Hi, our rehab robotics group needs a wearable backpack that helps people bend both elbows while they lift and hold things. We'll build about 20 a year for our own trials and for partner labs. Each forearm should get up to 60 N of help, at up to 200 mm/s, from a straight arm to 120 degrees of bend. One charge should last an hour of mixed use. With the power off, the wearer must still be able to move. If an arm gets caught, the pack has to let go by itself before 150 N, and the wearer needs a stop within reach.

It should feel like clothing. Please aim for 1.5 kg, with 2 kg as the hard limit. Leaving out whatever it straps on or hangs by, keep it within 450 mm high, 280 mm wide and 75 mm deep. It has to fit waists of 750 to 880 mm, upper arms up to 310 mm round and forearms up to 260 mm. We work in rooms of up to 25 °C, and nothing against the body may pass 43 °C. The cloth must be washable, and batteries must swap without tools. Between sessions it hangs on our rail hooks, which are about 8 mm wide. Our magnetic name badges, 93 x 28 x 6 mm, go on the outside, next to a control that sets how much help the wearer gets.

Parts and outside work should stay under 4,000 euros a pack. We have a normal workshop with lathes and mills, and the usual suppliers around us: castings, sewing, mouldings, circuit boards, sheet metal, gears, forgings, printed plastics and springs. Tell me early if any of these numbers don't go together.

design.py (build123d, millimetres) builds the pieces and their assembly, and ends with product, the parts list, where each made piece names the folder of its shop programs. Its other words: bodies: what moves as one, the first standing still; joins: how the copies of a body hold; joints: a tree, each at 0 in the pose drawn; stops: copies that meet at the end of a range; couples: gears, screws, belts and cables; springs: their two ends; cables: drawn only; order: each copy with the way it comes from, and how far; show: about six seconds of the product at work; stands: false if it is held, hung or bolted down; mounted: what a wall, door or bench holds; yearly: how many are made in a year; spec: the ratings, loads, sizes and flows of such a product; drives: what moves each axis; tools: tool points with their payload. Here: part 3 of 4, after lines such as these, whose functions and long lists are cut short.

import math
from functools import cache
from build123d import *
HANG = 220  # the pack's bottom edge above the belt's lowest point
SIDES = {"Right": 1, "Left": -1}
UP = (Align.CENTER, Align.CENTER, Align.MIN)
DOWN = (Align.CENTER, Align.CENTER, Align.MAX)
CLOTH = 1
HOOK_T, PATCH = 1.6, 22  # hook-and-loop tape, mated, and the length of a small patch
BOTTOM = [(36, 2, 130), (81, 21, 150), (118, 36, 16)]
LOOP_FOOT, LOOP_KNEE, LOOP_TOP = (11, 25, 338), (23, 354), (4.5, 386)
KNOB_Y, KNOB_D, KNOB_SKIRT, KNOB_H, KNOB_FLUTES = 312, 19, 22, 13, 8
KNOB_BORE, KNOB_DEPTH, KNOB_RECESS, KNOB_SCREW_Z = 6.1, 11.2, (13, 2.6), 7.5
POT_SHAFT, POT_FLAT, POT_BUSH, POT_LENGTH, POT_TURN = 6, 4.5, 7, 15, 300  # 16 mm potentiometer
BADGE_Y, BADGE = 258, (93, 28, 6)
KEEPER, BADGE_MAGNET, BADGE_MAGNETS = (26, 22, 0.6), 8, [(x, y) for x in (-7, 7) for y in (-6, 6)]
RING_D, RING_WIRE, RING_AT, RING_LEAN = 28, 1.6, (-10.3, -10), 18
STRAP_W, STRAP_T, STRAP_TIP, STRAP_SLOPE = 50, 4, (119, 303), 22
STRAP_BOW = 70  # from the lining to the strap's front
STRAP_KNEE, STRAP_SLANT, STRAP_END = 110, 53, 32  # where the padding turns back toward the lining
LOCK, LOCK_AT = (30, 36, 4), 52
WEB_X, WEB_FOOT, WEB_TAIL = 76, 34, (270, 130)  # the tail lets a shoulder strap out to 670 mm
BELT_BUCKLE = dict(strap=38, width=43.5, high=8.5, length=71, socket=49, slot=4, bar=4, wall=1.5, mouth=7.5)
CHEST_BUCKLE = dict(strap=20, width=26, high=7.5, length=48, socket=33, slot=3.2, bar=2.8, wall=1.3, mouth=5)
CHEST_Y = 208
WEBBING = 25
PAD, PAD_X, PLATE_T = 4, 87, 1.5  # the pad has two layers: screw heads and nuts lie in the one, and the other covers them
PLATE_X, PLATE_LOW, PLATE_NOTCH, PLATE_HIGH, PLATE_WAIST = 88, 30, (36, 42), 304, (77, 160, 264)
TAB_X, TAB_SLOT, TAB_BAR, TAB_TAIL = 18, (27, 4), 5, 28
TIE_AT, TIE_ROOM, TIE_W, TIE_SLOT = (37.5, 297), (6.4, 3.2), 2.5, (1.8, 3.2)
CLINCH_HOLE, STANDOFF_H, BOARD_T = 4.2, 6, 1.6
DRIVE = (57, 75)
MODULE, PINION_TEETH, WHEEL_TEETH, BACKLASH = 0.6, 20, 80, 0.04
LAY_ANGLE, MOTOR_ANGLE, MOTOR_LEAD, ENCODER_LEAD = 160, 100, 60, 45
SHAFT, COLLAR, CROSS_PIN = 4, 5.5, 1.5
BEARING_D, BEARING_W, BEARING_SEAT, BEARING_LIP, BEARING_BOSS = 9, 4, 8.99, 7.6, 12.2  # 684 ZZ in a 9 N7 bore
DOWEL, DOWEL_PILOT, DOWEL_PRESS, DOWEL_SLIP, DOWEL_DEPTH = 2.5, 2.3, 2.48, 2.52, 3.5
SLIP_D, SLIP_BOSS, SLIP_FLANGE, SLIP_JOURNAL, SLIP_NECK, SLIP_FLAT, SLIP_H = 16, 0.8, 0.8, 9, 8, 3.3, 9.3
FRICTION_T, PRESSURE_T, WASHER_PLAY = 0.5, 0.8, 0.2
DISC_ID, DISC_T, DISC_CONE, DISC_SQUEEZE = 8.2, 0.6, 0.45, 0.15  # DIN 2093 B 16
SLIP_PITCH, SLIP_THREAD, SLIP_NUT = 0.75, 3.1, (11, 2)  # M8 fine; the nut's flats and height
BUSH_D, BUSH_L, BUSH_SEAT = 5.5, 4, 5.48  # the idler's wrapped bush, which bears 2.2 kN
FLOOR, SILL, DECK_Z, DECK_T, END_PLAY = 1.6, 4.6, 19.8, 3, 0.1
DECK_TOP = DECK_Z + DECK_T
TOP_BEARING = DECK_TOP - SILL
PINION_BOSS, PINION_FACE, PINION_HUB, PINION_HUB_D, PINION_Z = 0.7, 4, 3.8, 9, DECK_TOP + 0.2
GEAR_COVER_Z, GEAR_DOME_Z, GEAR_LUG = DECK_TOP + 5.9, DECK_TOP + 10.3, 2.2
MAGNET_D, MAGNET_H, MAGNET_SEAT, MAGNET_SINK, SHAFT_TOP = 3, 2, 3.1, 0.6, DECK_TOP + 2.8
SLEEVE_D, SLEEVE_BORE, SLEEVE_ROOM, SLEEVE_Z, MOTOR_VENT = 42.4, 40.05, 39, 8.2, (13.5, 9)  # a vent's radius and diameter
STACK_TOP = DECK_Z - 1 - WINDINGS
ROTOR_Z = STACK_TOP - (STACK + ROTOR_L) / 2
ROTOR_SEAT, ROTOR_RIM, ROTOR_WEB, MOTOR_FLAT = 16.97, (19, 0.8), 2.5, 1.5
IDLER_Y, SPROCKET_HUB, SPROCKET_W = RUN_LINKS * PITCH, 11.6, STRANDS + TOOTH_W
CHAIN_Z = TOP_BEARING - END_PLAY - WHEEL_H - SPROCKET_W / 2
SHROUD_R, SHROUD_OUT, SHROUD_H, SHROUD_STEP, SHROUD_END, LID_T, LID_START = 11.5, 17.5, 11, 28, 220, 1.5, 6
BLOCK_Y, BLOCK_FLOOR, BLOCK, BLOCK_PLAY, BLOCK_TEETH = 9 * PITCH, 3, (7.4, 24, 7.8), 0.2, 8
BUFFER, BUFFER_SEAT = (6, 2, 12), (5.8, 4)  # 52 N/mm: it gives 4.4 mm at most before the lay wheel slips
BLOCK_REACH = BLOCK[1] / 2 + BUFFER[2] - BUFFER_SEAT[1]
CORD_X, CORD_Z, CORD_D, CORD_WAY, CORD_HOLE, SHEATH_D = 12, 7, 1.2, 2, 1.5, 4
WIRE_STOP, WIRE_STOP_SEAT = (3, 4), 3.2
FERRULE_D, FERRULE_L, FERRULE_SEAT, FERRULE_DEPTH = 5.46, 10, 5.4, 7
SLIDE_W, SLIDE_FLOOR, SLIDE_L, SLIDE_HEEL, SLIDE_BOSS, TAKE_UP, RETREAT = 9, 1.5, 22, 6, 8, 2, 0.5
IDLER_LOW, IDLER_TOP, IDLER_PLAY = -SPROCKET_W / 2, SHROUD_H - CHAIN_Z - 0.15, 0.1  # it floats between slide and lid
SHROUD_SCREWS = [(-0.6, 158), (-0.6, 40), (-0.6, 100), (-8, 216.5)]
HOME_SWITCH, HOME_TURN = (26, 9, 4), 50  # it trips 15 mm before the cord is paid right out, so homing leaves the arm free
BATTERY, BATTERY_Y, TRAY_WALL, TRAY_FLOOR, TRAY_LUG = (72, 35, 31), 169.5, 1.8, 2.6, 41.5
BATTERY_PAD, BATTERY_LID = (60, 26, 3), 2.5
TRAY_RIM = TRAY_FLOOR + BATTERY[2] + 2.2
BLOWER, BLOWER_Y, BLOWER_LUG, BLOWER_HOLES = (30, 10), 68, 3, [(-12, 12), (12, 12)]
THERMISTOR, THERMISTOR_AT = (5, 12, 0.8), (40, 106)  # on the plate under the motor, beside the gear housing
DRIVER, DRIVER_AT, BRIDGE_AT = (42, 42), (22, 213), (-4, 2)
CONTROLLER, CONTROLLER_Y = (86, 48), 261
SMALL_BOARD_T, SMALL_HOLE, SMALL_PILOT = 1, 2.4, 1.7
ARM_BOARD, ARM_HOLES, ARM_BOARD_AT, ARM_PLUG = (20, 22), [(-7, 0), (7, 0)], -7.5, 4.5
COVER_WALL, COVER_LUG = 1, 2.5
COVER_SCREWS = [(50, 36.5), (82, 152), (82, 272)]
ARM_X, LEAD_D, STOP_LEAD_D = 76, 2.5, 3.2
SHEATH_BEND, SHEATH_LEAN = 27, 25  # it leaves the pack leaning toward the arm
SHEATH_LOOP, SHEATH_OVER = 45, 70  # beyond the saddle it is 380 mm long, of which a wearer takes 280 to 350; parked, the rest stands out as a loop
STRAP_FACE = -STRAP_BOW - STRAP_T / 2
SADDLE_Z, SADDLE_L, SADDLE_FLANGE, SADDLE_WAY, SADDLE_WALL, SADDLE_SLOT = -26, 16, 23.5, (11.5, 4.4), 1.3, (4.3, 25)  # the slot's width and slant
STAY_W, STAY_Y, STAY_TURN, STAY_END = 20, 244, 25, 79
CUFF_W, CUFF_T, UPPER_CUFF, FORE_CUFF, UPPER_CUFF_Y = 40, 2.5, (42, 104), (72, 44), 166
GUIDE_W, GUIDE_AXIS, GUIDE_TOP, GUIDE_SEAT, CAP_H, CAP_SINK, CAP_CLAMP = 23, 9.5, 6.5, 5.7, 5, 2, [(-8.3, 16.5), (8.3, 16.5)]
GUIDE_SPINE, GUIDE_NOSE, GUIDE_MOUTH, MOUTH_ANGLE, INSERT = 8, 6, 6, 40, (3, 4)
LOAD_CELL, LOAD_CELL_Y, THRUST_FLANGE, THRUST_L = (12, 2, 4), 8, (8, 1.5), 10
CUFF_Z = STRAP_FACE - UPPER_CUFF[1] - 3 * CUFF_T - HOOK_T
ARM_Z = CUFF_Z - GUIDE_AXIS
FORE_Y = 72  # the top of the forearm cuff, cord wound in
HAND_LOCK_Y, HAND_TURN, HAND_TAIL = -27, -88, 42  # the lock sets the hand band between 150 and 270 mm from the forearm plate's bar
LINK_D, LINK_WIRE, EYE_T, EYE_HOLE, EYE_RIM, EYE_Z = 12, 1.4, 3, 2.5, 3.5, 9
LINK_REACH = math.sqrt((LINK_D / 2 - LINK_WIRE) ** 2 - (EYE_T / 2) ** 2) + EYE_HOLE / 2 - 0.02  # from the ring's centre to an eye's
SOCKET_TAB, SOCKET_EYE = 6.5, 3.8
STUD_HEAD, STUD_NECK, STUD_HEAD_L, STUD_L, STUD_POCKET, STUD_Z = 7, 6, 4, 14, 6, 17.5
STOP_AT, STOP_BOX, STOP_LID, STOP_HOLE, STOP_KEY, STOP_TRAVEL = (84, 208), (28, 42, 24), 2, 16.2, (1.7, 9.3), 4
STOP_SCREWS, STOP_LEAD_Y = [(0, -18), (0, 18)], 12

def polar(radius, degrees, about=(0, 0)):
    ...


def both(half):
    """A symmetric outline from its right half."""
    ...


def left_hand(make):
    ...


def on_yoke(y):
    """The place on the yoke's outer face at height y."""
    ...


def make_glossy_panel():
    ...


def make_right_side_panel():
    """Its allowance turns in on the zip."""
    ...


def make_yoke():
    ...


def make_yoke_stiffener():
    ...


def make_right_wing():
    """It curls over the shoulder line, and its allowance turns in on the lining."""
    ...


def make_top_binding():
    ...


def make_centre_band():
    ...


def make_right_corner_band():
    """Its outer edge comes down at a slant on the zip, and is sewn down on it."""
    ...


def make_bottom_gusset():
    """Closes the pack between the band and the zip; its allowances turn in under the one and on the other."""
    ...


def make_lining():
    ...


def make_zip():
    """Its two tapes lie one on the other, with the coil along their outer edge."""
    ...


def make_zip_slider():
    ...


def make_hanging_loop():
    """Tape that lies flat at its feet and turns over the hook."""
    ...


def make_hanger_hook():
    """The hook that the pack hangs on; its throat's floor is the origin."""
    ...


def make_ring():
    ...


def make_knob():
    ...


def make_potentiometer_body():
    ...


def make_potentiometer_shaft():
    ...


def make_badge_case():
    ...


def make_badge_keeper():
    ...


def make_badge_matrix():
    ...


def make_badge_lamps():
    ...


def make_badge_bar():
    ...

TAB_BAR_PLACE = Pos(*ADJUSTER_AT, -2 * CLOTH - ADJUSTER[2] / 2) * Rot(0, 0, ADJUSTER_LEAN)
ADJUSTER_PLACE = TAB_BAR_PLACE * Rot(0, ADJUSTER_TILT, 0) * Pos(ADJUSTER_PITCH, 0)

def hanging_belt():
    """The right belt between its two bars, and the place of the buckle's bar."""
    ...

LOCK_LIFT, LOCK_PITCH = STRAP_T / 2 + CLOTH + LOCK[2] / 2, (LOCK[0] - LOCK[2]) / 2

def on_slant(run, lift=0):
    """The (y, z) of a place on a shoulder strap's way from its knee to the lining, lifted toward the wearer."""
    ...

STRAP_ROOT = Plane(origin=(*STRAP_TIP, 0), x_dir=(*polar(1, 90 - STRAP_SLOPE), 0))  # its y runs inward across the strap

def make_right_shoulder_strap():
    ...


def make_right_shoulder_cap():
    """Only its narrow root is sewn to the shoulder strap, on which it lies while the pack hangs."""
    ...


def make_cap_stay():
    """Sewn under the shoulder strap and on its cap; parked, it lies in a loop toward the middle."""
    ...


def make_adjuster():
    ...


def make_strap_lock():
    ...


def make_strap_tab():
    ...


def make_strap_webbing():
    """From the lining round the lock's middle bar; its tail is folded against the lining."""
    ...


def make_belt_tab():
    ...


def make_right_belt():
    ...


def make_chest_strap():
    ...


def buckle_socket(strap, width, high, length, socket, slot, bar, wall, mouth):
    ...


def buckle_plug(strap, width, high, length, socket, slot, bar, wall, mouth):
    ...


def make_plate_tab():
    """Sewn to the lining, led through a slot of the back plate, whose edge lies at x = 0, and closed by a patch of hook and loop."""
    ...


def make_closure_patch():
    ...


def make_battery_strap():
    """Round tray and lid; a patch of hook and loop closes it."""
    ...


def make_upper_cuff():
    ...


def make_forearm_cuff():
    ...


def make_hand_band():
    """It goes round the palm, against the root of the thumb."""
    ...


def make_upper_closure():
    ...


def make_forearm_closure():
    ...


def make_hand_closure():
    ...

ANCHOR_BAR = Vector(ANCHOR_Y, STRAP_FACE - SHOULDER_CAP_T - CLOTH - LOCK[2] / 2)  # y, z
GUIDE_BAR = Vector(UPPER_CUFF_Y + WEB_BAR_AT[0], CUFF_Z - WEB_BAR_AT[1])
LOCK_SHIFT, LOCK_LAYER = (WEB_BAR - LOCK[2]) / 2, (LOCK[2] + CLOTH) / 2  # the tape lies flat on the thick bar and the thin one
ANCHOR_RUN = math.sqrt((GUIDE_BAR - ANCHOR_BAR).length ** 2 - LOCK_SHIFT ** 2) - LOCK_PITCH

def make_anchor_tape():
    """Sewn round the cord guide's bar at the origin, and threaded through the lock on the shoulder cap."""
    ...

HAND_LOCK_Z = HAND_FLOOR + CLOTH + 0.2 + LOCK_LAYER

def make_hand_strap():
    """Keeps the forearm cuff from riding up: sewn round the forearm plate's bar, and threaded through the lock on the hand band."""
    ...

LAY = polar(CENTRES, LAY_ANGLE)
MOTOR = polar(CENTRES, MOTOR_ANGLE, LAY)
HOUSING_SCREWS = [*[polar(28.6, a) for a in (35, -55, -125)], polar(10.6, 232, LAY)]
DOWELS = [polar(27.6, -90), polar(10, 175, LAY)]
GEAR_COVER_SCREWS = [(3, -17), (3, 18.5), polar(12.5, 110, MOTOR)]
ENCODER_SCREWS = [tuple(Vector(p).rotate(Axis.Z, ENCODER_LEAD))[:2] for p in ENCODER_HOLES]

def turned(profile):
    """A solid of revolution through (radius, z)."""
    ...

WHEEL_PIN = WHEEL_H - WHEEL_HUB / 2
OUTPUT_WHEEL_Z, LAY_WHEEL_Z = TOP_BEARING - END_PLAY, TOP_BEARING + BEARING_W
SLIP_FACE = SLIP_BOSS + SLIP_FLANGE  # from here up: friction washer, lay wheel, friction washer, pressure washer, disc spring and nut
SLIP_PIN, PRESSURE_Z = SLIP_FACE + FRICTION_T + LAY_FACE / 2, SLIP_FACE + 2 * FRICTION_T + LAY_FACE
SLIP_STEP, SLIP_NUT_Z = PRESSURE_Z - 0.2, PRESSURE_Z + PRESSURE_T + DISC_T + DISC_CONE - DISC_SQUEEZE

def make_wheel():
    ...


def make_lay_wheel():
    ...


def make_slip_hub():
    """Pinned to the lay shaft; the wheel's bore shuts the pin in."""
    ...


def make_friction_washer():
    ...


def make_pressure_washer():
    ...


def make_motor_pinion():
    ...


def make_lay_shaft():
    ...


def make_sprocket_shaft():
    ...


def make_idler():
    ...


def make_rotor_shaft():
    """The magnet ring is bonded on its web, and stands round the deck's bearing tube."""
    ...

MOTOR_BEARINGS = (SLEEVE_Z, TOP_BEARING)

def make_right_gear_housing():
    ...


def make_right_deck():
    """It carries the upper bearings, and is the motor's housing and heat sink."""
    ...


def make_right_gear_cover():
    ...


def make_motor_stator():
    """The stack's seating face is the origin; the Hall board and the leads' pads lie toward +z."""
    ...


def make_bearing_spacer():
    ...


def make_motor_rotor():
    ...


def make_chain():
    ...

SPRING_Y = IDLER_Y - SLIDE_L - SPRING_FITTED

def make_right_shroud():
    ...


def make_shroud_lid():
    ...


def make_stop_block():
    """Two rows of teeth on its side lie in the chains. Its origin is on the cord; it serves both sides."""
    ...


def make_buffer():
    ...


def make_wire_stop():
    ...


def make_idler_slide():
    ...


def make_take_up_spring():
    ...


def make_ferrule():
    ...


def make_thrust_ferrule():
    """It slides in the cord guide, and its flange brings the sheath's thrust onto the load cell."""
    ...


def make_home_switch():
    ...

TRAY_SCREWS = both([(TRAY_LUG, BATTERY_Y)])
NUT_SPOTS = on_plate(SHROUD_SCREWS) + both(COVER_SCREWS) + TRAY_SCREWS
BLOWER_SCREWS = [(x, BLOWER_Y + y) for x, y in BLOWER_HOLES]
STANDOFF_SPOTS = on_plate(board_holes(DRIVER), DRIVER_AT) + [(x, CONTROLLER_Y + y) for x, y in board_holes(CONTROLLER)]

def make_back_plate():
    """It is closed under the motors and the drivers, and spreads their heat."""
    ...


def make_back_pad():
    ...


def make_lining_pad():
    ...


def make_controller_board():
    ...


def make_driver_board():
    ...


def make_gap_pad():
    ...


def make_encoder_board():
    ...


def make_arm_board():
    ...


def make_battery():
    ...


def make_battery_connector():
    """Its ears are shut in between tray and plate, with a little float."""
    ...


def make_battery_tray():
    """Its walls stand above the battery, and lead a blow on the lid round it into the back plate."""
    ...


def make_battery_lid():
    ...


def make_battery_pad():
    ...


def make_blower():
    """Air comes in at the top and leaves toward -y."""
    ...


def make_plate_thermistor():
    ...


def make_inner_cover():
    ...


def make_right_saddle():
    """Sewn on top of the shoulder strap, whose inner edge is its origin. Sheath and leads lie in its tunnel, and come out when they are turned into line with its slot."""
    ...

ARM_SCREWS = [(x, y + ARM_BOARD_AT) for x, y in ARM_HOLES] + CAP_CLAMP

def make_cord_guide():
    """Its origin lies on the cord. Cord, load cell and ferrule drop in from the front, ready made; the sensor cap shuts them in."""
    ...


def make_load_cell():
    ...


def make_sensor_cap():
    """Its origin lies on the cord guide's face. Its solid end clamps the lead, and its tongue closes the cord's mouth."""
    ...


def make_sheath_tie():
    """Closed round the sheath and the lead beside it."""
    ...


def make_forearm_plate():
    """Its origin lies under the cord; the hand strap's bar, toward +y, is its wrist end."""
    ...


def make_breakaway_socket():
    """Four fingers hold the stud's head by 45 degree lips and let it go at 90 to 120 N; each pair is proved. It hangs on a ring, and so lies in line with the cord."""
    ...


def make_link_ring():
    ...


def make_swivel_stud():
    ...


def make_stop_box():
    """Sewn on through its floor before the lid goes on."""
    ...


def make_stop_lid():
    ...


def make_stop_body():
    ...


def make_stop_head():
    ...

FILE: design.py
# ---------------------------------------------------------------- standard parts

def tube(outside, inside, length):
    with BuildPart() as part:
        Cylinder(outside / 2, length, align=UP)
        if inside:
            Cylinder(inside / 2, length, align=UP, mode=Mode.SUBTRACT)
    return part.part


def pin(d, length):
    with BuildPart() as part:
        Cylinder(d / 2, length, align=UP)
        chamfer(part.edges().filter_by(GeomType.CIRCLE), min(d / 10, 0.3))
    return part.part


def nut(d, flats, high):
    with BuildPart() as part:
        with BuildSketch():
            RegularPolygon(flats / 2, 6, major_radius=False)
            Circle(d / 2, mode=Mode.SUBTRACT)
        extrude(amount=high)
    return part.part


HEADS = {"button": {2.5: (4.7, 1.4, 1.5), 3: (5.7, 1.65, 2)}, "sunk": {3: (6.72, 1.86, 2)}, "pan": {2: (4, 1.6, 0), 2.2: (4.2, 1.8, 0)}}


@cache
def screw(kind, d, length):
    across_head, high, key = HEADS[kind][d]
    r, top = across_head / 2, 0 if kind == "sunk" else high
    head = [(d / 2, -high), (r, 0)] if kind == "sunk" else [(d / 2, 0), (r, 0), (r, 0.2 * high), (0.85 * r, 0.6 * high), (0.5 * r, high)]
    with BuildPart() as part:
        add(turned([(0, -length), (0.38 * d, -length), (d / 2, 0.12 * d - length), *head, (0, top)]))
        with BuildSketch(Plane.XY.offset(top)):
            if key:
                RegularPolygon(key / 2, 6, major_radius=False)
            else:
                Rectangle(0.9 * r, 0.5)
                Rectangle(0.5, 0.9 * r)
        extrude(amount=-0.6 * high, mode=Mode.SUBTRACT)
    return part.part


def set_screw(d, length):
    with BuildPart() as grub:
        add(turned([(0, -length), (0.38 * d, -length), (d / 2, 0.12 * d - length), (d / 2, 0), (0, 0)]))
        with BuildSketch():
            RegularPolygon(0.24 * d, 6, major_radius=False)
        extrude(amount=-0.6 * d, mode=Mode.SUBTRACT)
    return grub.part


SPRING_PIN_D = 1.5  # nominal diameter: that of the drilled hole
SPRING_PIN_L = 8  # length
SPRING_PIN_WALL = 0.3  # wall thickness
SPRING_PIN_CHAMFER = 0.35  # length of the tapered ends
SPRING_PIN_SLOT = 0.18  # slot width, fitted


def make_spring_pin():
    with BuildPart() as pin:
        with Locations((0, 0, -SPRING_PIN_L / 2)):
            Cylinder(SPRING_PIN_D / 2, SPRING_PIN_L)
            chamfer(pin.edges().filter_by(GeomType.CIRCLE), SPRING_PIN_CHAMFER, 0.5 * SPRING_PIN_WALL)
            Cylinder(SPRING_PIN_D / 2 - SPRING_PIN_WALL, SPRING_PIN_L, mode=Mode.SUBTRACT)
        with Locations((0, -SPRING_PIN_D / 2, -SPRING_PIN_L / 2)):
            Box(SPRING_PIN_SLOT, SPRING_PIN_D, SPRING_PIN_L, mode=Mode.SUBTRACT)
    return pin.part


def make_disc_spring():
    """As fitted: free, its cone stands higher by the squeeze."""
    cone = DISC_CONE - DISC_SQUEEZE
    return turned([(SLIP_D / 2, 0), (SLIP_D / 2, DISC_T), (DISC_ID / 2 + 0.3, cone + DISC_T), (DISC_ID / 2, cone + DISC_T), (DISC_ID / 2, cone), (SLIP_D / 2 - 0.3, 0)])

def make_idler_bush():
    with BuildPart() as bush:
        Cylinder(BUSH_D / 2, BUSH_L, align=UP)
        chamfer(bush.edges().filter_by(GeomType.CIRCLE), 0.2)
        Cylinder(SHAFT / 2 + 0.02, BUSH_L, align=UP, mode=Mode.SUBTRACT)
    return bush.part


def make_insert():
    with BuildPart() as insert:
        Cylinder(INSERT[0] / 2, INSERT[1], align=DOWN)
        Hole(1)  # M2
    return insert.part


def clinch_nut(d):
    return turned([(d / 2, -0.9), (CLINCH_HOLE / 2, -0.9), (CLINCH_HOLE / 2, 0), (3.15, 0), (3.15, 1.5), (d / 2, 1.5)])


def make_cable_tie():
    """Closed round the leads and a bar of the back plate."""
    wide, high = TIE_ROOM
    with BuildPart() as tie:
        with BuildSketch(Plane.XZ):
            with Locations((0, (high - PLATE_T) / 2)):
                RectangleRounded(wide + 2, high + PLATE_T + 2, 1)
                Rectangle(wide, high + PLATE_T, mode=Mode.SUBTRACT)
        extrude(amount=TIE_W / 2, both=True)
        with Locations((0, 0, high)):
            Box(4.5, 4.5, 3.5, align=UP)
    return tie.part


# ---------------------------------------------------------------- left-hand pieces

def make_left_gear_housing():
    return left_hand(make_right_gear_housing)


def make_left_deck():
    return left_hand(make_right_deck)


def make_left_gear_cover():
    return left_hand(make_right_gear_cover)


def make_left_shroud():
    return left_hand(make_right_shroud)


def make_left_side_panel():
    return left_hand(make_right_side_panel)


def make_left_corner_band():
    return left_hand(make_right_corner_band)


def make_left_wing():
    return left_hand(make_right_wing)


def make_left_shoulder_strap():
    return left_hand(make_right_shoulder_strap)


def make_left_shoulder_cap():
    return left_hand(make_right_shoulder_cap)


def make_left_belt():
    return left_hand(make_right_belt)


def make_left_saddle():
    return left_hand(make_right_saddle)


# ---------------------------------------------------------------- places

PACK = Pos(0, 0, HANG) * Plane.XZ.location
PLATE = PACK * Pos(0, 0, PAD + PLATE_T)
FLIP = Rot(180, 0, 0)
FRONT, BACK, ABOVE, BELOW = [0, -1, 0], [0, 1, 0], [0, 0, 1], [0, 0, -1]
KNOB = PACK * on_yoke(KNOB_Y)
POT = KNOB * Pos(0, 0, -2 * CLOTH)
BADGE_PLACE = PACK * on_yoke(BADGE_Y)
STOP_PLACE = PACK * Pos(*STOP_AT, STRAP_FACE) * Rot(0, 180, 0)
BUTTON = STOP_PLACE * Pos(0, 0, STOP_BOX[2] + STOP_LID)
CHEST = PACK * Pos(0, CHEST_Y, STRAP_T / 2 - STRAP_BOW - 2.2)
CHEST_HALF = (CHEST_BUCKLE["length"] - CHEST_BUCKLE["bar"]) / 2
CHEST_JOINT = CHEST * Pos(CHEST_BUCKLE["socket"] - CHEST_BUCKLE["length"] / 2, 0)
RING = PACK * Pos(0, LOOP_TOP[1] + RING_AT[0], RING_AT[1]) * Rot(RING_LEAN, 0, 0)
BOARD_Z = STANDOFF_H - PLATE_T


def meshing(turn, line):
    """How a pinion stands whose wheel is turned so far and has it in the direction of line."""
    return line + 180 + 180 / PINION_TEETH + (line - turn) * WHEEL_TEETH / PINION_TEETH


LAY_TURN = meshing(0, LAY_ANGLE)
MOTOR_TURN = meshing(LAY_TURN, MOTOR_ANGLE)


def drive(side, at=(0, 0), z=0, turn=None):
    """A place in one drive, given as for the right one."""
    place = PLATE * Pos(side * (DRIVE[0] + at[0]), DRIVE[1] + at[1], z)
    return place if turn is None else place * Rot(0, 0, turn if side > 0 else 180 - turn)


def drives(spots=((0, 0),), z=0, turn=None):
    return [drive(side, at, z, turn) for side in SIDES.values() for at in spots]


def arm(side, y, x=0, z=ARM_Z):
    return PACK * Pos(side * (ARM_X + x), y, z)


def forearm(side):
    return arm(side, FORE_Y) * Rot(-90, 0, 0)


def across_pack(side, place):
    """A place of the right side, or its like on the left."""
    frame = Plane(place)
    flipped = lambda v: Vector(side * v.X, v.Y, v.Z)
    return PACK * Plane(flipped(frame.origin), flipped(frame.x_dir), flipped(frame.z_dir)).location


def arms(y, x=0, z=ARM_Z):
    return [arm(side, y, x, z) for side in SIDES.values()]


def point(place, *at):
    return [round(v, 3) for v in (place * Pos(*at or (0, 0, 0))).position]


def way(place, *along):
    return [round(b - a, 3) for a, b in zip((place * Pos()).position, (place * Pos(*along)).position)]


def along_tape(side, bar, way_on):
    """A place on a bar of the anchor, with x along way_on; both are (y, z)."""
    return PACK * Plane((side * ARM_X, bar.X, bar.Y), (0, way_on.X, way_on.Y), (0, way_on.Y, -way_on.X)).location


def saddle(side):
    x, y, z = STRAP_ROOT.from_local_coords((STRAP_T / 2, STRAP_W, SADDLE_Z))
    return PACK * Pos(side * x, y, z) * Rot(0, 0, -side * STRAP_SLOPE) * Rot(-90, 0, 0)


BEARING_SPOTS = [((0, 0), SILL - BEARING_W), (LAY, SILL - BEARING_W), ((0, 0), TOP_BEARING), (LAY, TOP_BEARING), *[(MOTOR, z) for z in MOTOR_BEARINGS]]
BEARINGS = [drive(side, at, z) for side in SIDES.values() for at, z in BEARING_SPOTS]
WHEELS = [place * FLIP for place in drives(z=OUTPUT_WHEEL_Z, turn=0)]
HUBS = drives([LAY], LAY_WHEEL_Z, LAY_TURN)
CROSS_PINS = [place for wheel, hub in zip(WHEELS, HUBS) for place in (wheel * Pos(0, 0, WHEEL_PIN), hub * Pos(0, 0, SLIP_PIN))]
PINIONS = drives([MOTOR], PINION_Z, MOTOR_TURN)
STATORS = [place * FLIP for place in drives([MOTOR], STACK_TOP, MOTOR_LEAD)]
BLOCKS = drives([(CORD_X, BLOCK_Y)], CORD_Z, 0)
ALONG_CORD = Rot(-90, 0, 0)
BUFFERS = [place * ALONG_CORD for place in drives([(CORD_X, BLOCK_Y - BLOCK_REACH), (CORD_X, BLOCK_Y + BLOCK_REACH - BUFFER[2])], CORD_Z)]
SWITCHES = drives(SHROUD_SCREWS[:1], SHROUD_H + LID_T, HOME_TURN)
ENCODERS = [place * FLIP for place in drives(z=GEAR_COVER_Z + SMALL_BOARD_T, turn=ENCODER_LEAD)]
GUIDES = [place * Rot(0, 180, 0) for place in arms(UPPER_CUFF_Y)]
CAPS = [place * Pos(0, 0, GUIDE_TOP) for place in GUIDES]
UPPER_CUFFS = arms(UPPER_CUFF_Y, z=CUFF_Z + CUFF_T)
FOREARMS = [forearm(side) for side in SIDES.values()]
FORE_CUFFS = [place * Pos(0, 0, -CUFF_T) * Rot(0, 180, 0) for place in FOREARMS]
HAND_LOCKS = [place * Pos(0, HAND_LOCK_Y, HAND_LOCK_Z) * Rot(0, 0, -90) for place in FOREARMS]
HAND_BANDS = [place * Pos(0, HAND_LOCK_Y + LOCK[0] / 2 + WEBBING / 2 + 1, HAND_LOCK_Z + LOCK_LAYER + 1.5 * CLOTH) for place in FOREARMS]
LINKS = [place * Pos(0, 0, EYE_Z + LINK_REACH) for place in FOREARMS]
SOCKETS = [place * Pos(0, 0, LINK_REACH - SOCKET_EYE) for place in LINKS]
WIRE_STOPS = [place for buffer, socket in zip(BUFFERS[::2], SOCKETS) for place in (buffer * Pos(0, 0, BUFFER[2] + 0.2), socket * Pos(0, 0, STUD_Z + STUD_POCKET - WIRE_STOP[1]))]
TAPE_WAY = (GUIDE_BAR - ANCHOR_BAR).normalized().rotate(Axis.Z, -math.degrees(math.atan(LOCK_SHIFT / (ANCHOR_RUN + LOCK_PITCH))))
LOCKS = [PACK * Plane((side * WEB_X, *on_slant(LOCK_AT, LOCK_LIFT)), (0, *polar(1, 180 - STRAP_SLANT)), (0, *polar(1, 270 - STRAP_SLANT))).location for side in SIDES.values()]
ANCHOR_LOCKS = [along_tape(side, ANCHOR_BAR, TAPE_WAY) * Pos(LOCK_PITCH, 0) for side in SIDES.values()]
STRAP_TABS = [place * Pos(-LOCK_PITCH, 0) for place in LOCKS] + [along_tape(side, ANCHOR_BAR, Vector(-1, 0)) for side in SIDES.values()] + [place * Pos(-LOCK_PITCH, 0) for place in HAND_LOCKS]
TABS = [PACK * Pos(x, y, 0) * Rot(0, 0, turn) for y, turn in ((PLATE_NOTCH[1], 90), (PLATE_HIGH, -90)) for x in (TAB_X, -TAB_X)]
BATTERY_STRAP = PLATE * Pos(0, BATTERY_Y, CLOTH) * Rot(0, 0, 90)
PATCHES = [place * Pos(PATCH / 2 - TAB_TAIL, 0, CLOTH) for place in TABS] + [BATTERY_STRAP * Pos(0, 0, TRAY_RIM + BATTERY_LID)]
LID_TOP = SHROUD_H + LID_T
# The sheath turns over the shoulder seam, runs through the saddle, and loops down to the cord guide.
SHEATH_X, SHEATH_Y, SHEATH_Z = DRIVE[0] + CORD_X, DRIVE[1] + SHROUD_END - FERRULE_DEPTH + FERRULE_L, PAD + PLATE_T + CORD_Z
LOOP_END = (UPPER_CUFF_Y + CUFF_W / 2 + 12, ARM_Z - SHEATH_LOOP)  # y and z of the centres of its last bend and its first
LOOP_AT = polar(2 * SHEATH_LOOP, 90 - SHEATH_OVER, LOOP_END)
SHEATH_TIES = [PACK * Pos(side * ARM_X, *LOOP_AT) * Rot(-turn, 0, 0) * Pos(0, SHEATH_LOOP, 0) * Rot(0, 0, -90) for side in SIDES.values() for turn in (0, 90)]


def copies(shape, places):
    return [place * shape for place in places]


if __name__ == "__main__":
    assembly = Compound(children=[
        PLATE * make_back_plate(),  # Back plate-1
        *copies(clinch_nut(3), [PLATE * Pos(*p, -PLATE_T) * FLIP for p in NUT_SPOTS]),  # Clinch nut
        *copies(clinch_nut(2.5), [PLATE * Pos(*p, -PLATE_T) * FLIP for p in BLOWER_SCREWS]),  # Blower nut
        PLATE * Pos(0, BLOWER_Y) * make_blower(),  # Blower-1
        *copies(screw("button", 2.5, 6), [PLATE * Pos(*p, BLOWER_LUG) for p in BLOWER_SCREWS]),  # Blower screw
        *copies(make_plate_thermistor(), [PLATE * Pos(p) for p in both([THERMISTOR_AT])]),  # Plate thermistor
        *copies(tube(CLINCH_HOLE, 3, STANDOFF_H), [PLATE * Pos(*p, -PLATE_T) for p in STANDOFF_SPOTS]),  # Standoff
        drive(1) * make_right_gear_housing(),  # Right gear housing-1
        drive(-1) * make_left_gear_housing(),  # Left gear housing-1
        drive(1) * make_right_deck(),  # Right deck-1
        drive(-1) * make_left_deck(),  # Left deck-1
        drive(1) * make_right_gear_cover(),  # Right gear cover-1
        drive(-1) * make_left_gear_cover(),  # Left gear cover-1
        drive(1) * make_right_shroud(),  # Right shroud-1
        drive(-1) * make_left_shroud(),  # Left shroud-1
        *copies(make_shroud_lid(), [drive(side, z=SHROUD_H + LID_T / 2) * Rot(0, 90 - 90 * side, 0) for side in SIDES.values()]),  # Shroud lid
        *copies(screw("button", 3, 8), [place * FLIP for place in drives(HOUSING_SCREWS, -PLATE_T)]),  # Housing screw
        *copies(pin(DOWEL, 6), drives(DOWELS, DECK_Z - DOWEL_DEPTH)),  # Dowel
        *copies(screw("sunk", 3, 8), drives(HOUSING_SCREWS, DECK_TOP - 0.09)),  # Deck screw
        *copies(tube(BEARING_D, 5.9, BEARING_W), BEARINGS),  # Bearing outer ring
        *copies(tube(5.6, SHAFT, BEARING_W), BEARINGS),  # Bearing inner ring
        *copies(make_bearing_spacer(), drives([MOTOR], SLEEVE_Z + BEARING_W)),  # Bearing spacer
        *copies(make_motor_stator(), STATORS),  # Motor stator
        *copies(make_motor_rotor(), drives([MOTOR], ROTOR_Z)),  # Motor rotor
        *copies(make_rotor_shaft(), drives([MOTOR], 0, MOTOR_TURN)),  # Rotor shaft
        *copies(make_motor_pinion(), PINIONS),  # Motor pinion
        *copies(set_screw(2, 3), [place * Pos(MOTOR_FLAT + 3, 0, PINION_FACE + PINION_HUB / 2) * Rot(0, 90, 0) for place in PINIONS]),  # Set screw
        *copies(make_lay_shaft(), drives([LAY], 0, LAY_TURN)),  # Lay shaft
        *copies(make_sprocket_shaft(), drives(turn=0)),  # Sprocket shaft
        *copies(make_wheel(), WHEELS),  # Wheel
        *copies(make_slip_hub(), HUBS),  # Slip hub
        *copies(make_friction_washer(), [place * Pos(0, 0, z) for place in HUBS for z in (SLIP_FACE, PRESSURE_Z - FRICTION_T)]),  # Friction washer
        *copies(make_lay_wheel(), [place * Pos(0, 0, SLIP_FACE + FRICTION_T) for place in HUBS]),  # Lay wheel
        *copies(make_pressure_washer(), [place * Pos(0, 0, PRESSURE_Z) for place in HUBS]),  # Pressure washer
        *copies(make_disc_spring(), [place * Pos(0, 0, PRESSURE_Z + PRESSURE_T) for place in HUBS]),  # Disc spring
        *copies(nut(SLIP_NECK, *SLIP_NUT), [place * Pos(0, 0, SLIP_NUT_Z) for place in HUBS]),  # Slip nut
        *copies(make_spring_pin(), [place * Pos(SPRING_PIN_L / 2, 0) * Rot(0, 90, 0) for place in CROSS_PINS]),  # Spring pin
        *copies(pin(MAGNET_D, MAGNET_H), drives(z=SHAFT_TOP - MAGNET_SINK)),  # Encoder magnet
        *copies(pin(MAGNET_D, MAGNET_H), drives([(CORD_X, BLOCK_Y)], SHROUD_H - MAGNET_H - 0.2)),  # Home magnet
        *copies(screw("button", 2.5, 5), drives(GEAR_COVER_SCREWS, DECK_TOP + GEAR_LUG)),  # Gear cover screw
        *copies(make_encoder_board(), ENCODERS),  # Encoder board
        *copies(screw("pan", 2.2, 6.5), drives(ENCODER_SCREWS, GEAR_COVER_Z + SMALL_BOARD_T)),  # Encoder screw
        *copies(make_chain(), drives(z=CHAIN_Z)),  # Chain
        *copies(make_stop_block(), BLOCKS),  # Stop block
        *copies(make_buffer(), BUFFERS),  # Buffer
        *copies(make_wire_stop(), WIRE_STOPS),  # Wire stop
        *copies(make_idler(), drives([(0, IDLER_Y)], CHAIN_Z)),  # Idler
        *copies(make_idler_bush(), drives([(0, IDLER_Y)], CHAIN_Z + IDLER_LOW)),  # Idler bush
        *copies(make_idler_slide(), drives([(0, IDLER_Y)])),  # Idler slide
        *copies(pin(SHAFT, 8), drives([(0, IDLER_Y)], SLIDE_FLOOR + 0.2)),  # Idler pin
        *copies(make_take_up_spring(), [place * Rot(-90, 0, 0) for place in drives([(0, SPRING_Y)], CHAIN_Z)]),  # Take-up spring
        *copies(make_ferrule(), [place * ALONG_CORD for place in drives([(CORD_X, SHROUD_END - FERRULE_DEPTH)], CORD_Z)]),  # Ferrule
        *copies(make_home_switch(), SWITCHES),  # Home switch
        *copies(screw("button", 3, 20), drives(SHROUD_SCREWS[:1], LID_TOP + HOME_SWITCH[2])),  # Switch screw
        *copies(screw("button", 3, 16), drives(SHROUD_SCREWS[1:], LID_TOP)),  # Shroud screw
        *copies(make_gap_pad(), [PLATE * Pos(p) * Pos(BRIDGE_AT) for p in both([DRIVER_AT])]),  # Gap pad
        *copies(make_driver_board(), [PLATE * Pos(*p, BOARD_Z) for p in both([DRIVER_AT])]),  # Driver board
        PLATE * Pos(0, CONTROLLER_Y, BOARD_Z) * make_controller_board(),  # Controller board-1
        *copies(screw("button", 3, 6), [PLATE * Pos(*p, BOARD_Z + BOARD_T) for p in STANDOFF_SPOTS]),  # Board screw
        PLATE * Pos(0, BATTERY_Y) * make_battery_tray(),  # Battery tray-1
        PLATE * Pos(0, BATTERY_Y) * make_battery_connector(),  # Battery connector-1
        PLATE * Pos(0, BATTERY_Y, TRAY_FLOOR) * make_battery(),  # Battery-1
        PLATE * Pos(0, BATTERY_Y, TRAY_RIM) * make_battery_lid(),  # Battery lid-1
        PLATE * Pos(0, BATTERY_Y, TRAY_RIM) * make_battery_pad(),  # Battery pad-1
        BATTERY_STRAP * make_battery_strap(),  # Battery strap-1
        *copies(make_cable_tie(), [PLATE * Pos(p) for p in both([TIE_AT])]),  # Cable tie
        PLATE * make_inner_cover(),  # Inner cover-1
        *copies(screw("button", 3, 6), [PLATE * Pos(*p, COVER_LUG) for p in both(COVER_SCREWS)]),  # Cover screw
        *copies(screw("button", 3, 6), [PLATE * Pos(*p, COVER_LUG) for p in TRAY_SCREWS]),  # Tray screw
        PACK * Pos(0, 0, PAD / 2) * make_back_pad(),  # Back pad-1
        PACK * make_lining_pad(),  # Lining pad-1
        PACK * make_lining(),  # Lining-1
        *copies(make_plate_tab(), TABS),  # Plate tab
        *copies(make_closure_patch(), PATCHES),  # Closure patch
        PACK * make_zip(),  # Zip-1
        PACK * Pos(0, BOTTOM[0][1]) * make_zip_slider(),  # Zip slider-1
        PACK * make_bottom_gusset(),  # Bottom gusset-1
        PACK * make_glossy_panel(),  # Glossy panel-1
        PACK * make_right_side_panel(),  # Right side panel-1
        PACK * make_left_side_panel(),  # Left side panel-1
        PACK * make_right_corner_band(),  # Right corner band-1
        PACK * make_left_corner_band(),  # Left corner band-1
        PACK * make_centre_band(),  # Centre band-1
        PACK * make_right_wing(),  # Right wing-1
        PACK * make_left_wing(),  # Left wing-1
        PACK * make_yoke(),  # Yoke-1
        PACK * make_yoke_stiffener(),  # Yoke stiffener-1
        PACK * make_top_binding(),  # Top binding-1
        PACK * make_hanging_loop(),  # Hanging loop-1
        PACK * Pos(0, LOOP_TOP[1] - CLOTH / 2) * make_hanger_hook(),  # Hanger hook-1
        RING * make_ring(),  # Ring-1
        POT * make_potentiometer_body(),  # Potentiometer body-1
        POT * make_potentiometer_shaft(),  # Potentiometer shaft-1
        KNOB * nut(POT_BUSH, 10, 2),  # Potentiometer nut-1
        KNOB * Pos(0, 0, 2) * make_knob(),  # Knob-1
        KNOB * Pos(0, POT_FLAT - POT_SHAFT / 2 + 8, 2 + KNOB_SCREW_Z) * Rot(-90, 0, 0) * set_screw(3, 8),  # Knob screw-1
        BADGE_PLACE * make_badge_case(),  # Badge case-1
        BADGE_PLACE * make_badge_keeper(),  # Badge keeper-1
        BADGE_PLACE * Pos(0, 0, BADGE[2] - 1.6) * make_badge_matrix(),  # Badge matrix-1
        BADGE_PLACE * Pos(0, 0, BADGE[2] - 1) * make_badge_lamps(),  # Badge lamps-1
        BADGE_PLACE * Pos(0, 0, -2 * CLOTH) * make_badge_bar(),  # Badge bar-1
        *copies(pin(BADGE_MAGNET, 2 * CLOTH), [BADGE_PLACE * Pos(*p, -2 * CLOTH) for p in BADGE_MAGNETS]),  # Badge magnet
        PACK * make_right_shoulder_strap(),  # Right shoulder strap-1
        PACK * make_left_shoulder_strap(),  # Left shoulder strap-1
        PACK * make_right_shoulder_cap(),  # Right shoulder cap-1
        PACK * make_left_shoulder_cap(),  # Left shoulder cap-1
        *copies(make_cap_stay(), [PACK * Pos(0, STAY_Y) * Rot(0, 0, turn) for turn in (0, 180)]),  # Cap stay
        *copies(make_strap_tab(), STRAP_TABS),  # Strap tab
        *copies(make_strap_lock(), LOCKS + ANCHOR_LOCKS + HAND_LOCKS),  # Strap lock
        *copies(make_strap_webbing(), [PACK * Pos(side * WEB_X, 0) for side in SIDES.values()]),  # Strap webbing
        *copies(make_adjuster(), [across_pack(side, ADJUSTER_PLACE) for side in SIDES.values()]),  # Adjuster
        *copies(make_belt_tab(), [across_pack(side, TAB_BAR_PLACE) for side in SIDES.values()]),  # Belt tab
        PACK * make_right_belt(),  # Right belt-1
        PACK * make_left_belt(),  # Left belt-1
        across_pack(1, hanging_belt()[1] * Rot(0, 0, 180) * Pos(BELT_BUCKLE["socket"] + BELT_BUCKLE["bar"] / 2 - BELT_BUCKLE["length"], 0)) * buckle_plug(**BELT_BUCKLE),  # Belt buckle plug-1
        across_pack(-1, hanging_belt()[1] * Pos(BELT_BUCKLE["socket"] - BELT_BUCKLE["bar"] / 2, 0)) * buckle_socket(**BELT_BUCKLE),  # Belt buckle socket-1
        *copies(make_chest_strap(), [CHEST * Rot(0, 0, turn) * Pos(-CHEST_HALF, 0) for turn in (180, 0)]),  # Chest strap
        CHEST_JOINT * buckle_plug(**CHEST_BUCKLE),  # Chest buckle plug-1
        CHEST_JOINT * buckle_socket(**CHEST_BUCKLE),  # Chest buckle socket-1
        saddle(1) * make_right_saddle(),  # Right saddle-1
        saddle(-1) * make_left_saddle(),  # Left saddle-1
        *copies(make_anchor_tape(), [along_tape(side, GUIDE_BAR, TAPE_WAY) for side in SIDES.values()]),  # Anchor tape
        *copies(make_sheath_tie(), SHEATH_TIES),  # Sheath tie
        *copies(make_upper_cuff(), UPPER_CUFFS),  # Upper cuff
        *copies(make_upper_closure(), UPPER_CUFFS),  # Upper closure
        *copies(make_cord_guide(), GUIDES),  # Cord guide
        *copies(make_load_cell(), [place * Pos(0, LOAD_CELL_Y) * ALONG_CORD for place in GUIDES]),  # Load cell
        *copies(make_thrust_ferrule(), [place * Pos(0, LOAD_CELL_Y + LOAD_CELL[2]) * ALONG_CORD for place in GUIDES]),  # Thrust ferrule
        *copies(make_arm_board(), [place * Pos(0, ARM_BOARD_AT) for place in CAPS]),  # Arm board
        *copies(make_sensor_cap(), CAPS),  # Sensor cap
        *copies(make_insert(), [place * Pos(p) for place in CAPS for p in ARM_SCREWS]),  # Insert
        *copies(screw("pan", 2, 8), [place * Pos(*p, SMALL_BOARD_T + CAP_H - CAP_SINK) for place in CAPS for p in ARM_SCREWS]),  # Cap screw
        *copies(make_forearm_cuff(), FORE_CUFFS),  # Forearm cuff
        *copies(make_forearm_closure(), FORE_CUFFS),  # Forearm closure
        *copies(make_forearm_plate(), FOREARMS),  # Forearm plate
        *copies(make_hand_strap(), FOREARMS),  # Hand strap
        *copies(make_hand_band(), HAND_BANDS),  # Hand band
        *copies(make_hand_closure(), HAND_BANDS),  # Hand closure
        *copies(make_breakaway_socket(), SOCKETS),  # Breakaway socket
        *copies(make_link_ring(), LINKS),  # Link ring
        *copies(make_swivel_stud(), [place * Pos(0, 0, STUD_Z) for place in SOCKETS]),  # Swivel stud
        STOP_PLACE * make_stop_box(),  # Stop box-1
        BUTTON * make_stop_lid(),  # Stop lid-1
        *copies(screw("pan", 2.2, 6.5), [BUTTON * Pos(p) for p in STOP_SCREWS]),  # Lid screw
        BUTTON * make_stop_body(),  # Stop button body-1
        BUTTON * make_stop_head(),  # Stop button head-1
        BUTTON * Pos(0, 0, -STOP_LID - 4) * nut(16, 19, 4),  # Stop button nut-1
    ])

# ---------------------------------------------------------------- product

def made(material, finish, *names, **more):
    return {name: {"folder": name.lower().replace(" ", "_").replace("-", "_"), "material": material, "finish": finish, **more} for name in names}


def pair(name):
    return [f"{side} {name}" for side in SIDES]


def thread(male, d, pitch, start, end):
    return {"male": male, "d": d, "pitch": pitch, "from": list(start), "to": list(end)}


def unit(name, material, finish, grams, *threads):
    return {"bought": name, "material": material, "finish": finish, "grams": grams, **({"threads": list(threads)} if threads else {})}


def some(name, first, last=None):
    return [f"{name}-{k}" for k in range(first, (last or first) + 1)]


def share(name, k, count):
    """The copies of side k, where each side has count of them."""
    return some(name, (k - 1) * count + 1, k * count)


def put(names, way_in=None, travel=None, **more):
    step = {"put": [names] if isinstance(names, str) else names, **more}
    return {**step, "from": way_in, "travel": travel} if way_in else step


MOTOR_NAME = "frameless torque motor 40 x 8, bore 17, 0.1 N m, Hall sensors and thermistor, 24 V winding of 28 mNm/A and 1 ohm"
POT_NAME = "rotary potentiometer 16 mm, 10k linear, D shaft 15, M7, with switch"
BADGE_NAME = "LED name badge 93 x 28, 11 x 44 blue dots, with its own protected cell and magnet bar"
STOP_NAME = "emergency stop button 16 mm, short body, 30 mm head, twist release, keyed, 2 NC, 30 V 1 A"
ZIP_NAME = "concealed coil zip no. 5, closed end, 860 mm"
CLOTH_BLACK, NYLON = "#17191c fabric", "#34363a plastic"

pieces = {
    **made("fabric", CLOTH_BLACK, "Yoke", "Top binding", "Centre band", "Bottom gusset", "Lining", "Hanging loop", "Plate tab", "Belt tab", "Strap tab", "Strap webbing", "Chest strap", "Anchor tape", "Hand strap", "Battery strap",
           "Upper cuff", "Forearm cuff", "Hand band", "Cap stay", *pair("wing"), *pair("side panel"), *pair("corner band"), *pair("shoulder strap"), *pair("shoulder cap"), *pair("belt")),
    **made("fabric", "#1c2529 glossy plastic", "Glossy panel"),  # bought with its film
    **made("foam", "dark grey foam", "Back pad", "Lining pad", "Battery pad"),
    **made("PET", "white plastic", "Yoke stiffener"),
    **made("acetal (POM)", "black plastic", "Knob", threads=[thread(False, 3, 0.5, *[(0, d / 2, KNOB_SCREW_Z) for d in (KNOB_D, KNOB_BORE)])]),
    **made("aluminium 5052-H32", "aluminium", "Back plate"),
    **made("aluminium 6061-T6", "aluminium", *pair("gear housing"), *pair("deck"), "Idler slide", "Bearing spacer"),
    **made("aluminium 7075-T6", "dark grey anodised aluminium", "Wheel", "Lay wheel"),
    **made("phosphor bronze", "bronze", "Friction washer"),
    **made("stainless steel 303", "stainless steel", "Lay shaft", "Rotor shaft", "Idler", "Swivel stud"),
    **made("stainless steel 303", "stainless steel", "Slip hub", threads=[thread(True, SLIP_NECK, SLIP_PITCH, (0, 0, SLIP_H), (0, 0, SLIP_H - SLIP_THREAD))]),
    **made("stainless steel 420", "stainless steel", "Sprocket shaft"),
    **made("stainless steel 303", "stainless steel", "Motor pinion", threads=[thread(False, 2, 0.4, *[(d / 2, 0, PINION_FACE + PINION_HUB / 2) for d in (PINION_HUB_D, SHAFT)])]),
    **made("stainless steel 304", "stainless steel", "Take-up spring", "Pressure washer"),
    **made("brass C360", "brass", "Stop block", "Ferrule", "Thrust ferrule"),
    **made("acetal (POM)", "white plastic", *pair("shroud"), "Shroud lid", "Breakaway socket"),
    **made("PA12", NYLON, "Inner cover", "Battery tray", "Battery lid", *pair("gear cover"), *pair("saddle"), "Cord guide", "Forearm plate", "Sensor cap"),  # the cover in a flame-retardant grade
    **made("PA12", "yellow plastic", "Stop box", "Stop lid"),
    **made("FR4", "green", "Controller board", "Driver board", "Encoder board", "Arm board"),
    # Machine screws in metal, the set screws among them, and the slip nuts are locked with medium threadlocker.
    **{name: {"bought": size} for name, size in {
        "Clinch nut": "CLINCH M3", "Blower nut": "CLINCH M2.5", "Blower screw": "ISO7380 M2.5x6", "Insert": "INSERT M2x4", "Standoff": "STANDOFF M3x6", "Deck screw": "ISO10642 M3x8", "Set screw": "ISO4026 M2x3",
        "Gear cover screw": "ISO7380 M2.5x5", "Encoder screw": "TAPPING 2.2x6.5", "Switch screw": "ISO7380 M3x20", "Shroud screw": "ISO7380 M3x16", "Board screw": "ISO7380 M3x6",
        "Cover screw": "ISO7380 M3x6", "Tray screw": "ISO7380 M3x6", "Lid screw": "TAPPING 2.2x6.5", "Cap screw": "ISO7045 M2x8", "Dowel": "ISO2338 2.5x6", "Idler pin": "ISO2338 4x8",
        "Bearing outer ring": "BEARING 684", "Bearing inner ring": "BEARING 684", "Home magnet": "MAGNET 3x2", "Badge magnet": "MAGNET 8x2", "Knob screw": "ISO4026 M3x8"}.items()},
    "Housing screw": {"bought": "ISO7380 M3x8", "material": "stainless steel", "finish": "stainless steel"},  # their heads face the wearer
    "Encoder magnet": unit("NdFeB disc magnet 3 x 2, magnetised across its diameter", "neodymium", "nickel", 0.1),
    "Motor stator": unit(MOTOR_NAME, "laminated silicon steel", "copper", 61),
    "Motor rotor": unit(MOTOR_NAME, "steel ring with neodymium magnets", "nickel", 22.4),
    "Chain": unit("matched pair of miniature roller chains, pitch 1.905, 240 links, endless, oiled, 2 x 360 N", "stainless steel", "stainless steel", 15.6),
    "Buffer": unit("polyurethane tube spring 6 x 2 x 12, 90 Shore A", "rubber", "#c8742a plastic", 0.36),
    "Wire stop": unit("swaged stop sleeve 3 x 4 for 1.2 mm wire rope, 400 N", "copper", "copper", 0.2),
    "Load cell": unit("through-hole load cell 12 x 4, bore 2, 200 N, 1.5 mV/V, with lead and plug", "stainless steel", "stainless steel", 3),
    "Closure patch": unit("sew-on hook-and-loop tape, mated pair, 25 x 22", "fabric", CLOTH_BLACK, 0.35),
    "Upper closure": unit("sew-on hook-and-loop tape, mated pair, 38 x 140", "fabric", CLOTH_BLACK, 3.4),
    "Forearm closure": unit("sew-on hook-and-loop tape, mated pair, 38 x 140", "fabric", CLOTH_BLACK, 3.4),
    "Hand closure": unit("sew-on hook-and-loop tape, mated pair, 23 x 110", "fabric", CLOTH_BLACK, 1.6),
    "Disc spring": unit("disc spring DIN 2093 B, 16 x 8.2 x 0.6, free height 1.05, 410 N", "spring steel 51CrV4", "phosphated, dark grey", 0.7),
    "Slip nut": unit("panel nut M8 x 0.75", "steel", "zinc steel", 0.8, thread(False, SLIP_NECK, SLIP_PITCH, (0, 0, 0), (0, 0, SLIP_NUT[1]))),
    "Idler bush": unit("wrapped composite bush 4 x 5.5 x 4", "mild steel strip with sintered bronze and PTFE lining", "tin-plated steel", 0.34),
    "Blower": unit("blower fan 30 x 30 x 10, 3.3 V 0.4 W, 2.5 m3/h, with lead and plug", "pbt", "black plastic", 8),
    "Plate thermistor": unit("film thermistor 10k, 1 %, B 3435, self-adhesive, with lead and plug", "polyimide", "#b9772a plastic", 0.3),
    "Gap pad": unit("thermal gap pad 20 x 15 x 5.5, 3 W/mK, 30 Shore 00, insulating, self-adhesive", "silicone", "light grey rubber", 4.8),
    "Battery connector": unit("blade battery connector, 5-way, pitch 3, 7 A a blade, 5000 matings, with lead and plug", "pa6", "black plastic", 3),
    "Sheath tie": unit("cable tie 2.5 x 100, cut short", "pa6", "black plastic", 0.1),
    "Link ring": unit("stainless split ring 12 x 1.4, 400 N", "stainless steel", "stainless steel", 0.4),
    "Cable tie": unit("cable tie 2.5 x 100", "pa6", "black plastic", 0.15),
    "Spring pin": unit("slotted spring pin ISO 8752 1.5 x 8, heavy duty, 1.58 kN", "spring steel", "oiled spring steel", 0.066) | {"flexible": True},
    "Home switch": unit("Hall switch in a flat case 26 x 9 x 4, 3.3 V, with lead and plug", "pa6", "black plastic", 2),
    "Battery": unit("lithium polymer pack 7S 25.9 V 0.85 Ah, with protection, balancer, thermistor, blade socket and pull tab", "lithium polymer", "blue plastic", 180),
    "Potentiometer body": unit(POT_NAME, "zinc steel", "zinc steel", 7, thread(True, POT_BUSH, 0.75, (0, 0, 0), (0, 0, 5))),
    "Potentiometer shaft": unit(POT_NAME, "aluminium", "aluminium", 1),
    "Potentiometer nut": unit("panel nut M7 x 0.75", "steel", "zinc steel", 0.7, thread(False, POT_BUSH, 0.75, (0, 0, 0), (0, 0, 2))),
    "Stop button body": unit(STOP_NAME, "pa6", "black plastic", 7, thread(True, 16, 1, (0, 0, 0), (0, 0, -10))),
    "Stop button head": unit(STOP_NAME, "pa6", "red plastic", 6),
    "Stop button nut": unit("panel nut M16 x 1", "pa6", "grey plastic", 1, thread(False, 16, 1, (0, 0, 0), (0, 0, 4))),
    "Badge case": unit(BADGE_NAME, "abs", "black plastic", 14),
    "Badge matrix": unit(BADGE_NAME, "FR4", "#0c2c48 plastic", 4),
    "Badge lamps": unit(BADGE_NAME, "epoxy", "#2f9bff plastic", 1),
    "Badge keeper": unit(BADGE_NAME, "steel", "zinc steel", 2.7),
    "Badge bar": unit("steel back plate 26 x 22 x 1 for a name badge", "steel", "nickel", 4.4),
    "Zip": unit(ZIP_NAME, "fabric", "black plastic", 11),
    "Zip slider": unit(ZIP_NAME, "zinc", "black paint", 0.5),
    "Ring": unit("steel split ring 28 x 1.6, nickel plated", "steel", "nickel", 1.6),
    "Hanger hook": unit("picture-rail hanger hook with catch, 15 kg", "zinc", "chrome", 35),
    "Adjuster": unit("strap adjuster 70 mm, acetal, black", "pom", "black plastic", 5.6),
    "Strap lock": unit("ladder lock for 25 mm webbing, acetal, black", "pom", "black plastic", 2.4),
    "Belt buckle plug": unit("plastic waist buckle for 38 mm webbing, side release, adjustable at both ends", "pom", "black plastic", 5.6),
    "Belt buckle socket": unit("plastic waist buckle for 38 mm webbing, side release, adjustable at both ends", "pom", "black plastic", 7.2),
    "Chest buckle plug": unit("plastic sternum buckle for 20 mm webbing, side release, adjustable at both ends", "pom", "black plastic", 1.9),
    "Chest buckle socket": unit("plastic sternum buckle for 20 mm webbing, side release, adjustable at both ends", "pom", "black plastic", 2.6),
}

bodies = {"pack": ["Back plate-1"], "knob": ["Potentiometer shaft-1", "Knob-1", "Knob screw-1"], "stop button": ["Stop button head-1"], "ring": ["Ring-1"]}
joints = [
    {"name": "knob", "type": "hinge", "on": "pack", "moves": "knob", "at": point(KNOB), "axis": way(KNOB, 0, 0, -1), "range": [-POT_TURN / 2, POT_TURN / 2], "holds_by": ["Potentiometer shaft-1", "Potentiometer body-1"]},
    {"name": "stop button", "type": "slide", "on": "pack", "moves": "stop button", "at": point(BUTTON), "axis": FRONT, "range": [0, STOP_TRAVEL], "holds_by": ["Stop button head-1", "Stop button body-1"]},
    {"name": "ring", "type": "hinge", "on": "pack", "moves": "ring", "at": point(RING, 0, (RING_D - RING_WIRE) / 2), "axis": [1, 0, 0], "slack": True},
]
stops = [{"joint": "stop button", "at": STOP_TRAVEL, "between": ["Stop button head-1", "Stop button body-1"]}]
joins = [
    *[[name, "Back plate-1", "press"] for name in some("Clinch nut", 1, len(NUT_SPOTS)) + some("Blower nut", 1, 2) + some("Standoff", 1, len(STANDOFF_SPOTS))],
    *[[name, "Lining-1", "sew"] for name in some("Plate tab", 1, 4)],
    *[[patch, name, "sew"] for patch, name in zip(some("Closure patch", 1, 5), [*some("Plate tab", 1, 4), "Battery strap-1"])],
    # The shell hangs on the lining by the shoulder seam; with the zip open it lifts like a flap, and battery and drive lie free.
    *[[name + "-1", "Lining-1", "sew"] for name in ("Zip", "Top binding", "Hanging loop")],
    *[[name + "-1", "Yoke-1", "sew"] for name in ("Yoke stiffener", "Top binding", "Glossy panel")],
    ["Centre band-1", "Glossy panel-1", "sew"], ["Centre band-1", "Bottom gusset-1", "sew"], ["Bottom gusset-1", "Zip-1", "sew"],
    ["Back pad-1", "Back plate-1", "glue"], ["Lining pad-1", "Lining-1", "sew"], ["Battery pad-1", "Battery lid-1", "glue"], ["Battery strap-1", "Battery lid-1", "tie"],
    *[[name, "Back plate-1", "tie"] for name in some("Cable tie", 1, 2)],
    *[[name, other, how] for name in some("Badge magnet", 1, len(BADGE_MAGNETS)) for other, how in (("Badge keeper-1", "magnet"), ("Badge bar-1", "glue"))],
    ["Badge bar-1", "Yoke stiffener-1", "glue"],  # so that it stays when the badge comes off for charging
    ["Badge keeper-1", "Badge case-1", "glue"], ["Badge matrix-1", "Badge case-1", "glue"], ["Badge lamps-1", "Badge matrix-1", "solder"],  # one unit as sold
    ["Hanging loop-1", "Hanger hook-1", "rests"], ["Stop box-1", "Right shoulder strap-1", "sew"],
    # Webbing is threaded through a buckle's or lock's ladder, which pinches it where it is set; it is drawn round one bar
    ["Belt buckle plug-1", "Right belt-1", "clamp"], ["Belt buckle socket-1", "Left belt-1", "clamp"], ["Chest buckle plug-1", "Chest strap-1", "clamp"], ["Chest buckle socket-1", "Chest strap-2", "clamp"],
    *[[a, b, "tie"] for a, b in zip(some("Strap lock", 1, 6), some("Strap webbing", 1, 2) + some("Anchor tape", 1, 2) + some("Hand strap", 1, 2))],
]
couples, springs, cables, powered, tools, drive_steps, face_steps, arm_groups, harness_steps, cord_steps = ([] for _ in range(10))


def lead(d, finish, *spots):
    cables.append({"d": d, "finish": finish, "through": [spot if isinstance(spot[0], str) else ["pack", spot] for spot in spots]})


def over_plate(side, *spots):
    return [point(PLATE, side * x, y, z) for x, y, z in spots]


def plug(x, y, socket, high):
    """The top of a mated plug on the board that lies at x, y."""
    return point(PLATE, x + socket[0], y + socket[1], BOARD_Z + BOARD_T + high)


def in_pack(side, *spots):
    return [point(PACK, side * x, y, z) for x, y, z in spots]


def bend(centre, radius, start, end):
    """The (y, z) of an arc."""
    steps = math.ceil(abs(end - start) / 15)
    return [polar(radius, start + (end - start) * k / steps, centre) for k in range(steps + 1)]


def over_shoulder(side):
    """The sheath's quarter turn out of the pack."""
    across_lean, along_lean = polar(1, 90 - SHEATH_LEAN)
    return in_pack(side, *[(SHEATH_X - z * across_lean, SHEATH_Y + y, SHEATH_Z + z * along_lean) for y, z in bend((0, -SHEATH_BEND), SHEATH_BEND, 90, 15)])


def through_saddle(side, x):
    return [point(saddle(side), side * x, y, SADDLE_WALL + SADDLE_WAY[1] / 2) for y in (-SADDLE_L / 2, 0, SADDLE_L / 2)]


def parked_loop(side, out):
    """From the saddle to the cord guide, so far outside the sheath."""
    first, last = bend(LOOP_AT, SHEATH_LOOP + out, 0, -90 - SHEATH_OVER), bend(LOOP_END, SHEATH_LOOP - out, 90 - SHEATH_OVER, 90)
    return in_pack(side, (ARM_X, first[0][0], first[0][1] + 30), *[(ARM_X, y, z) for y, z in first + last[1:]])
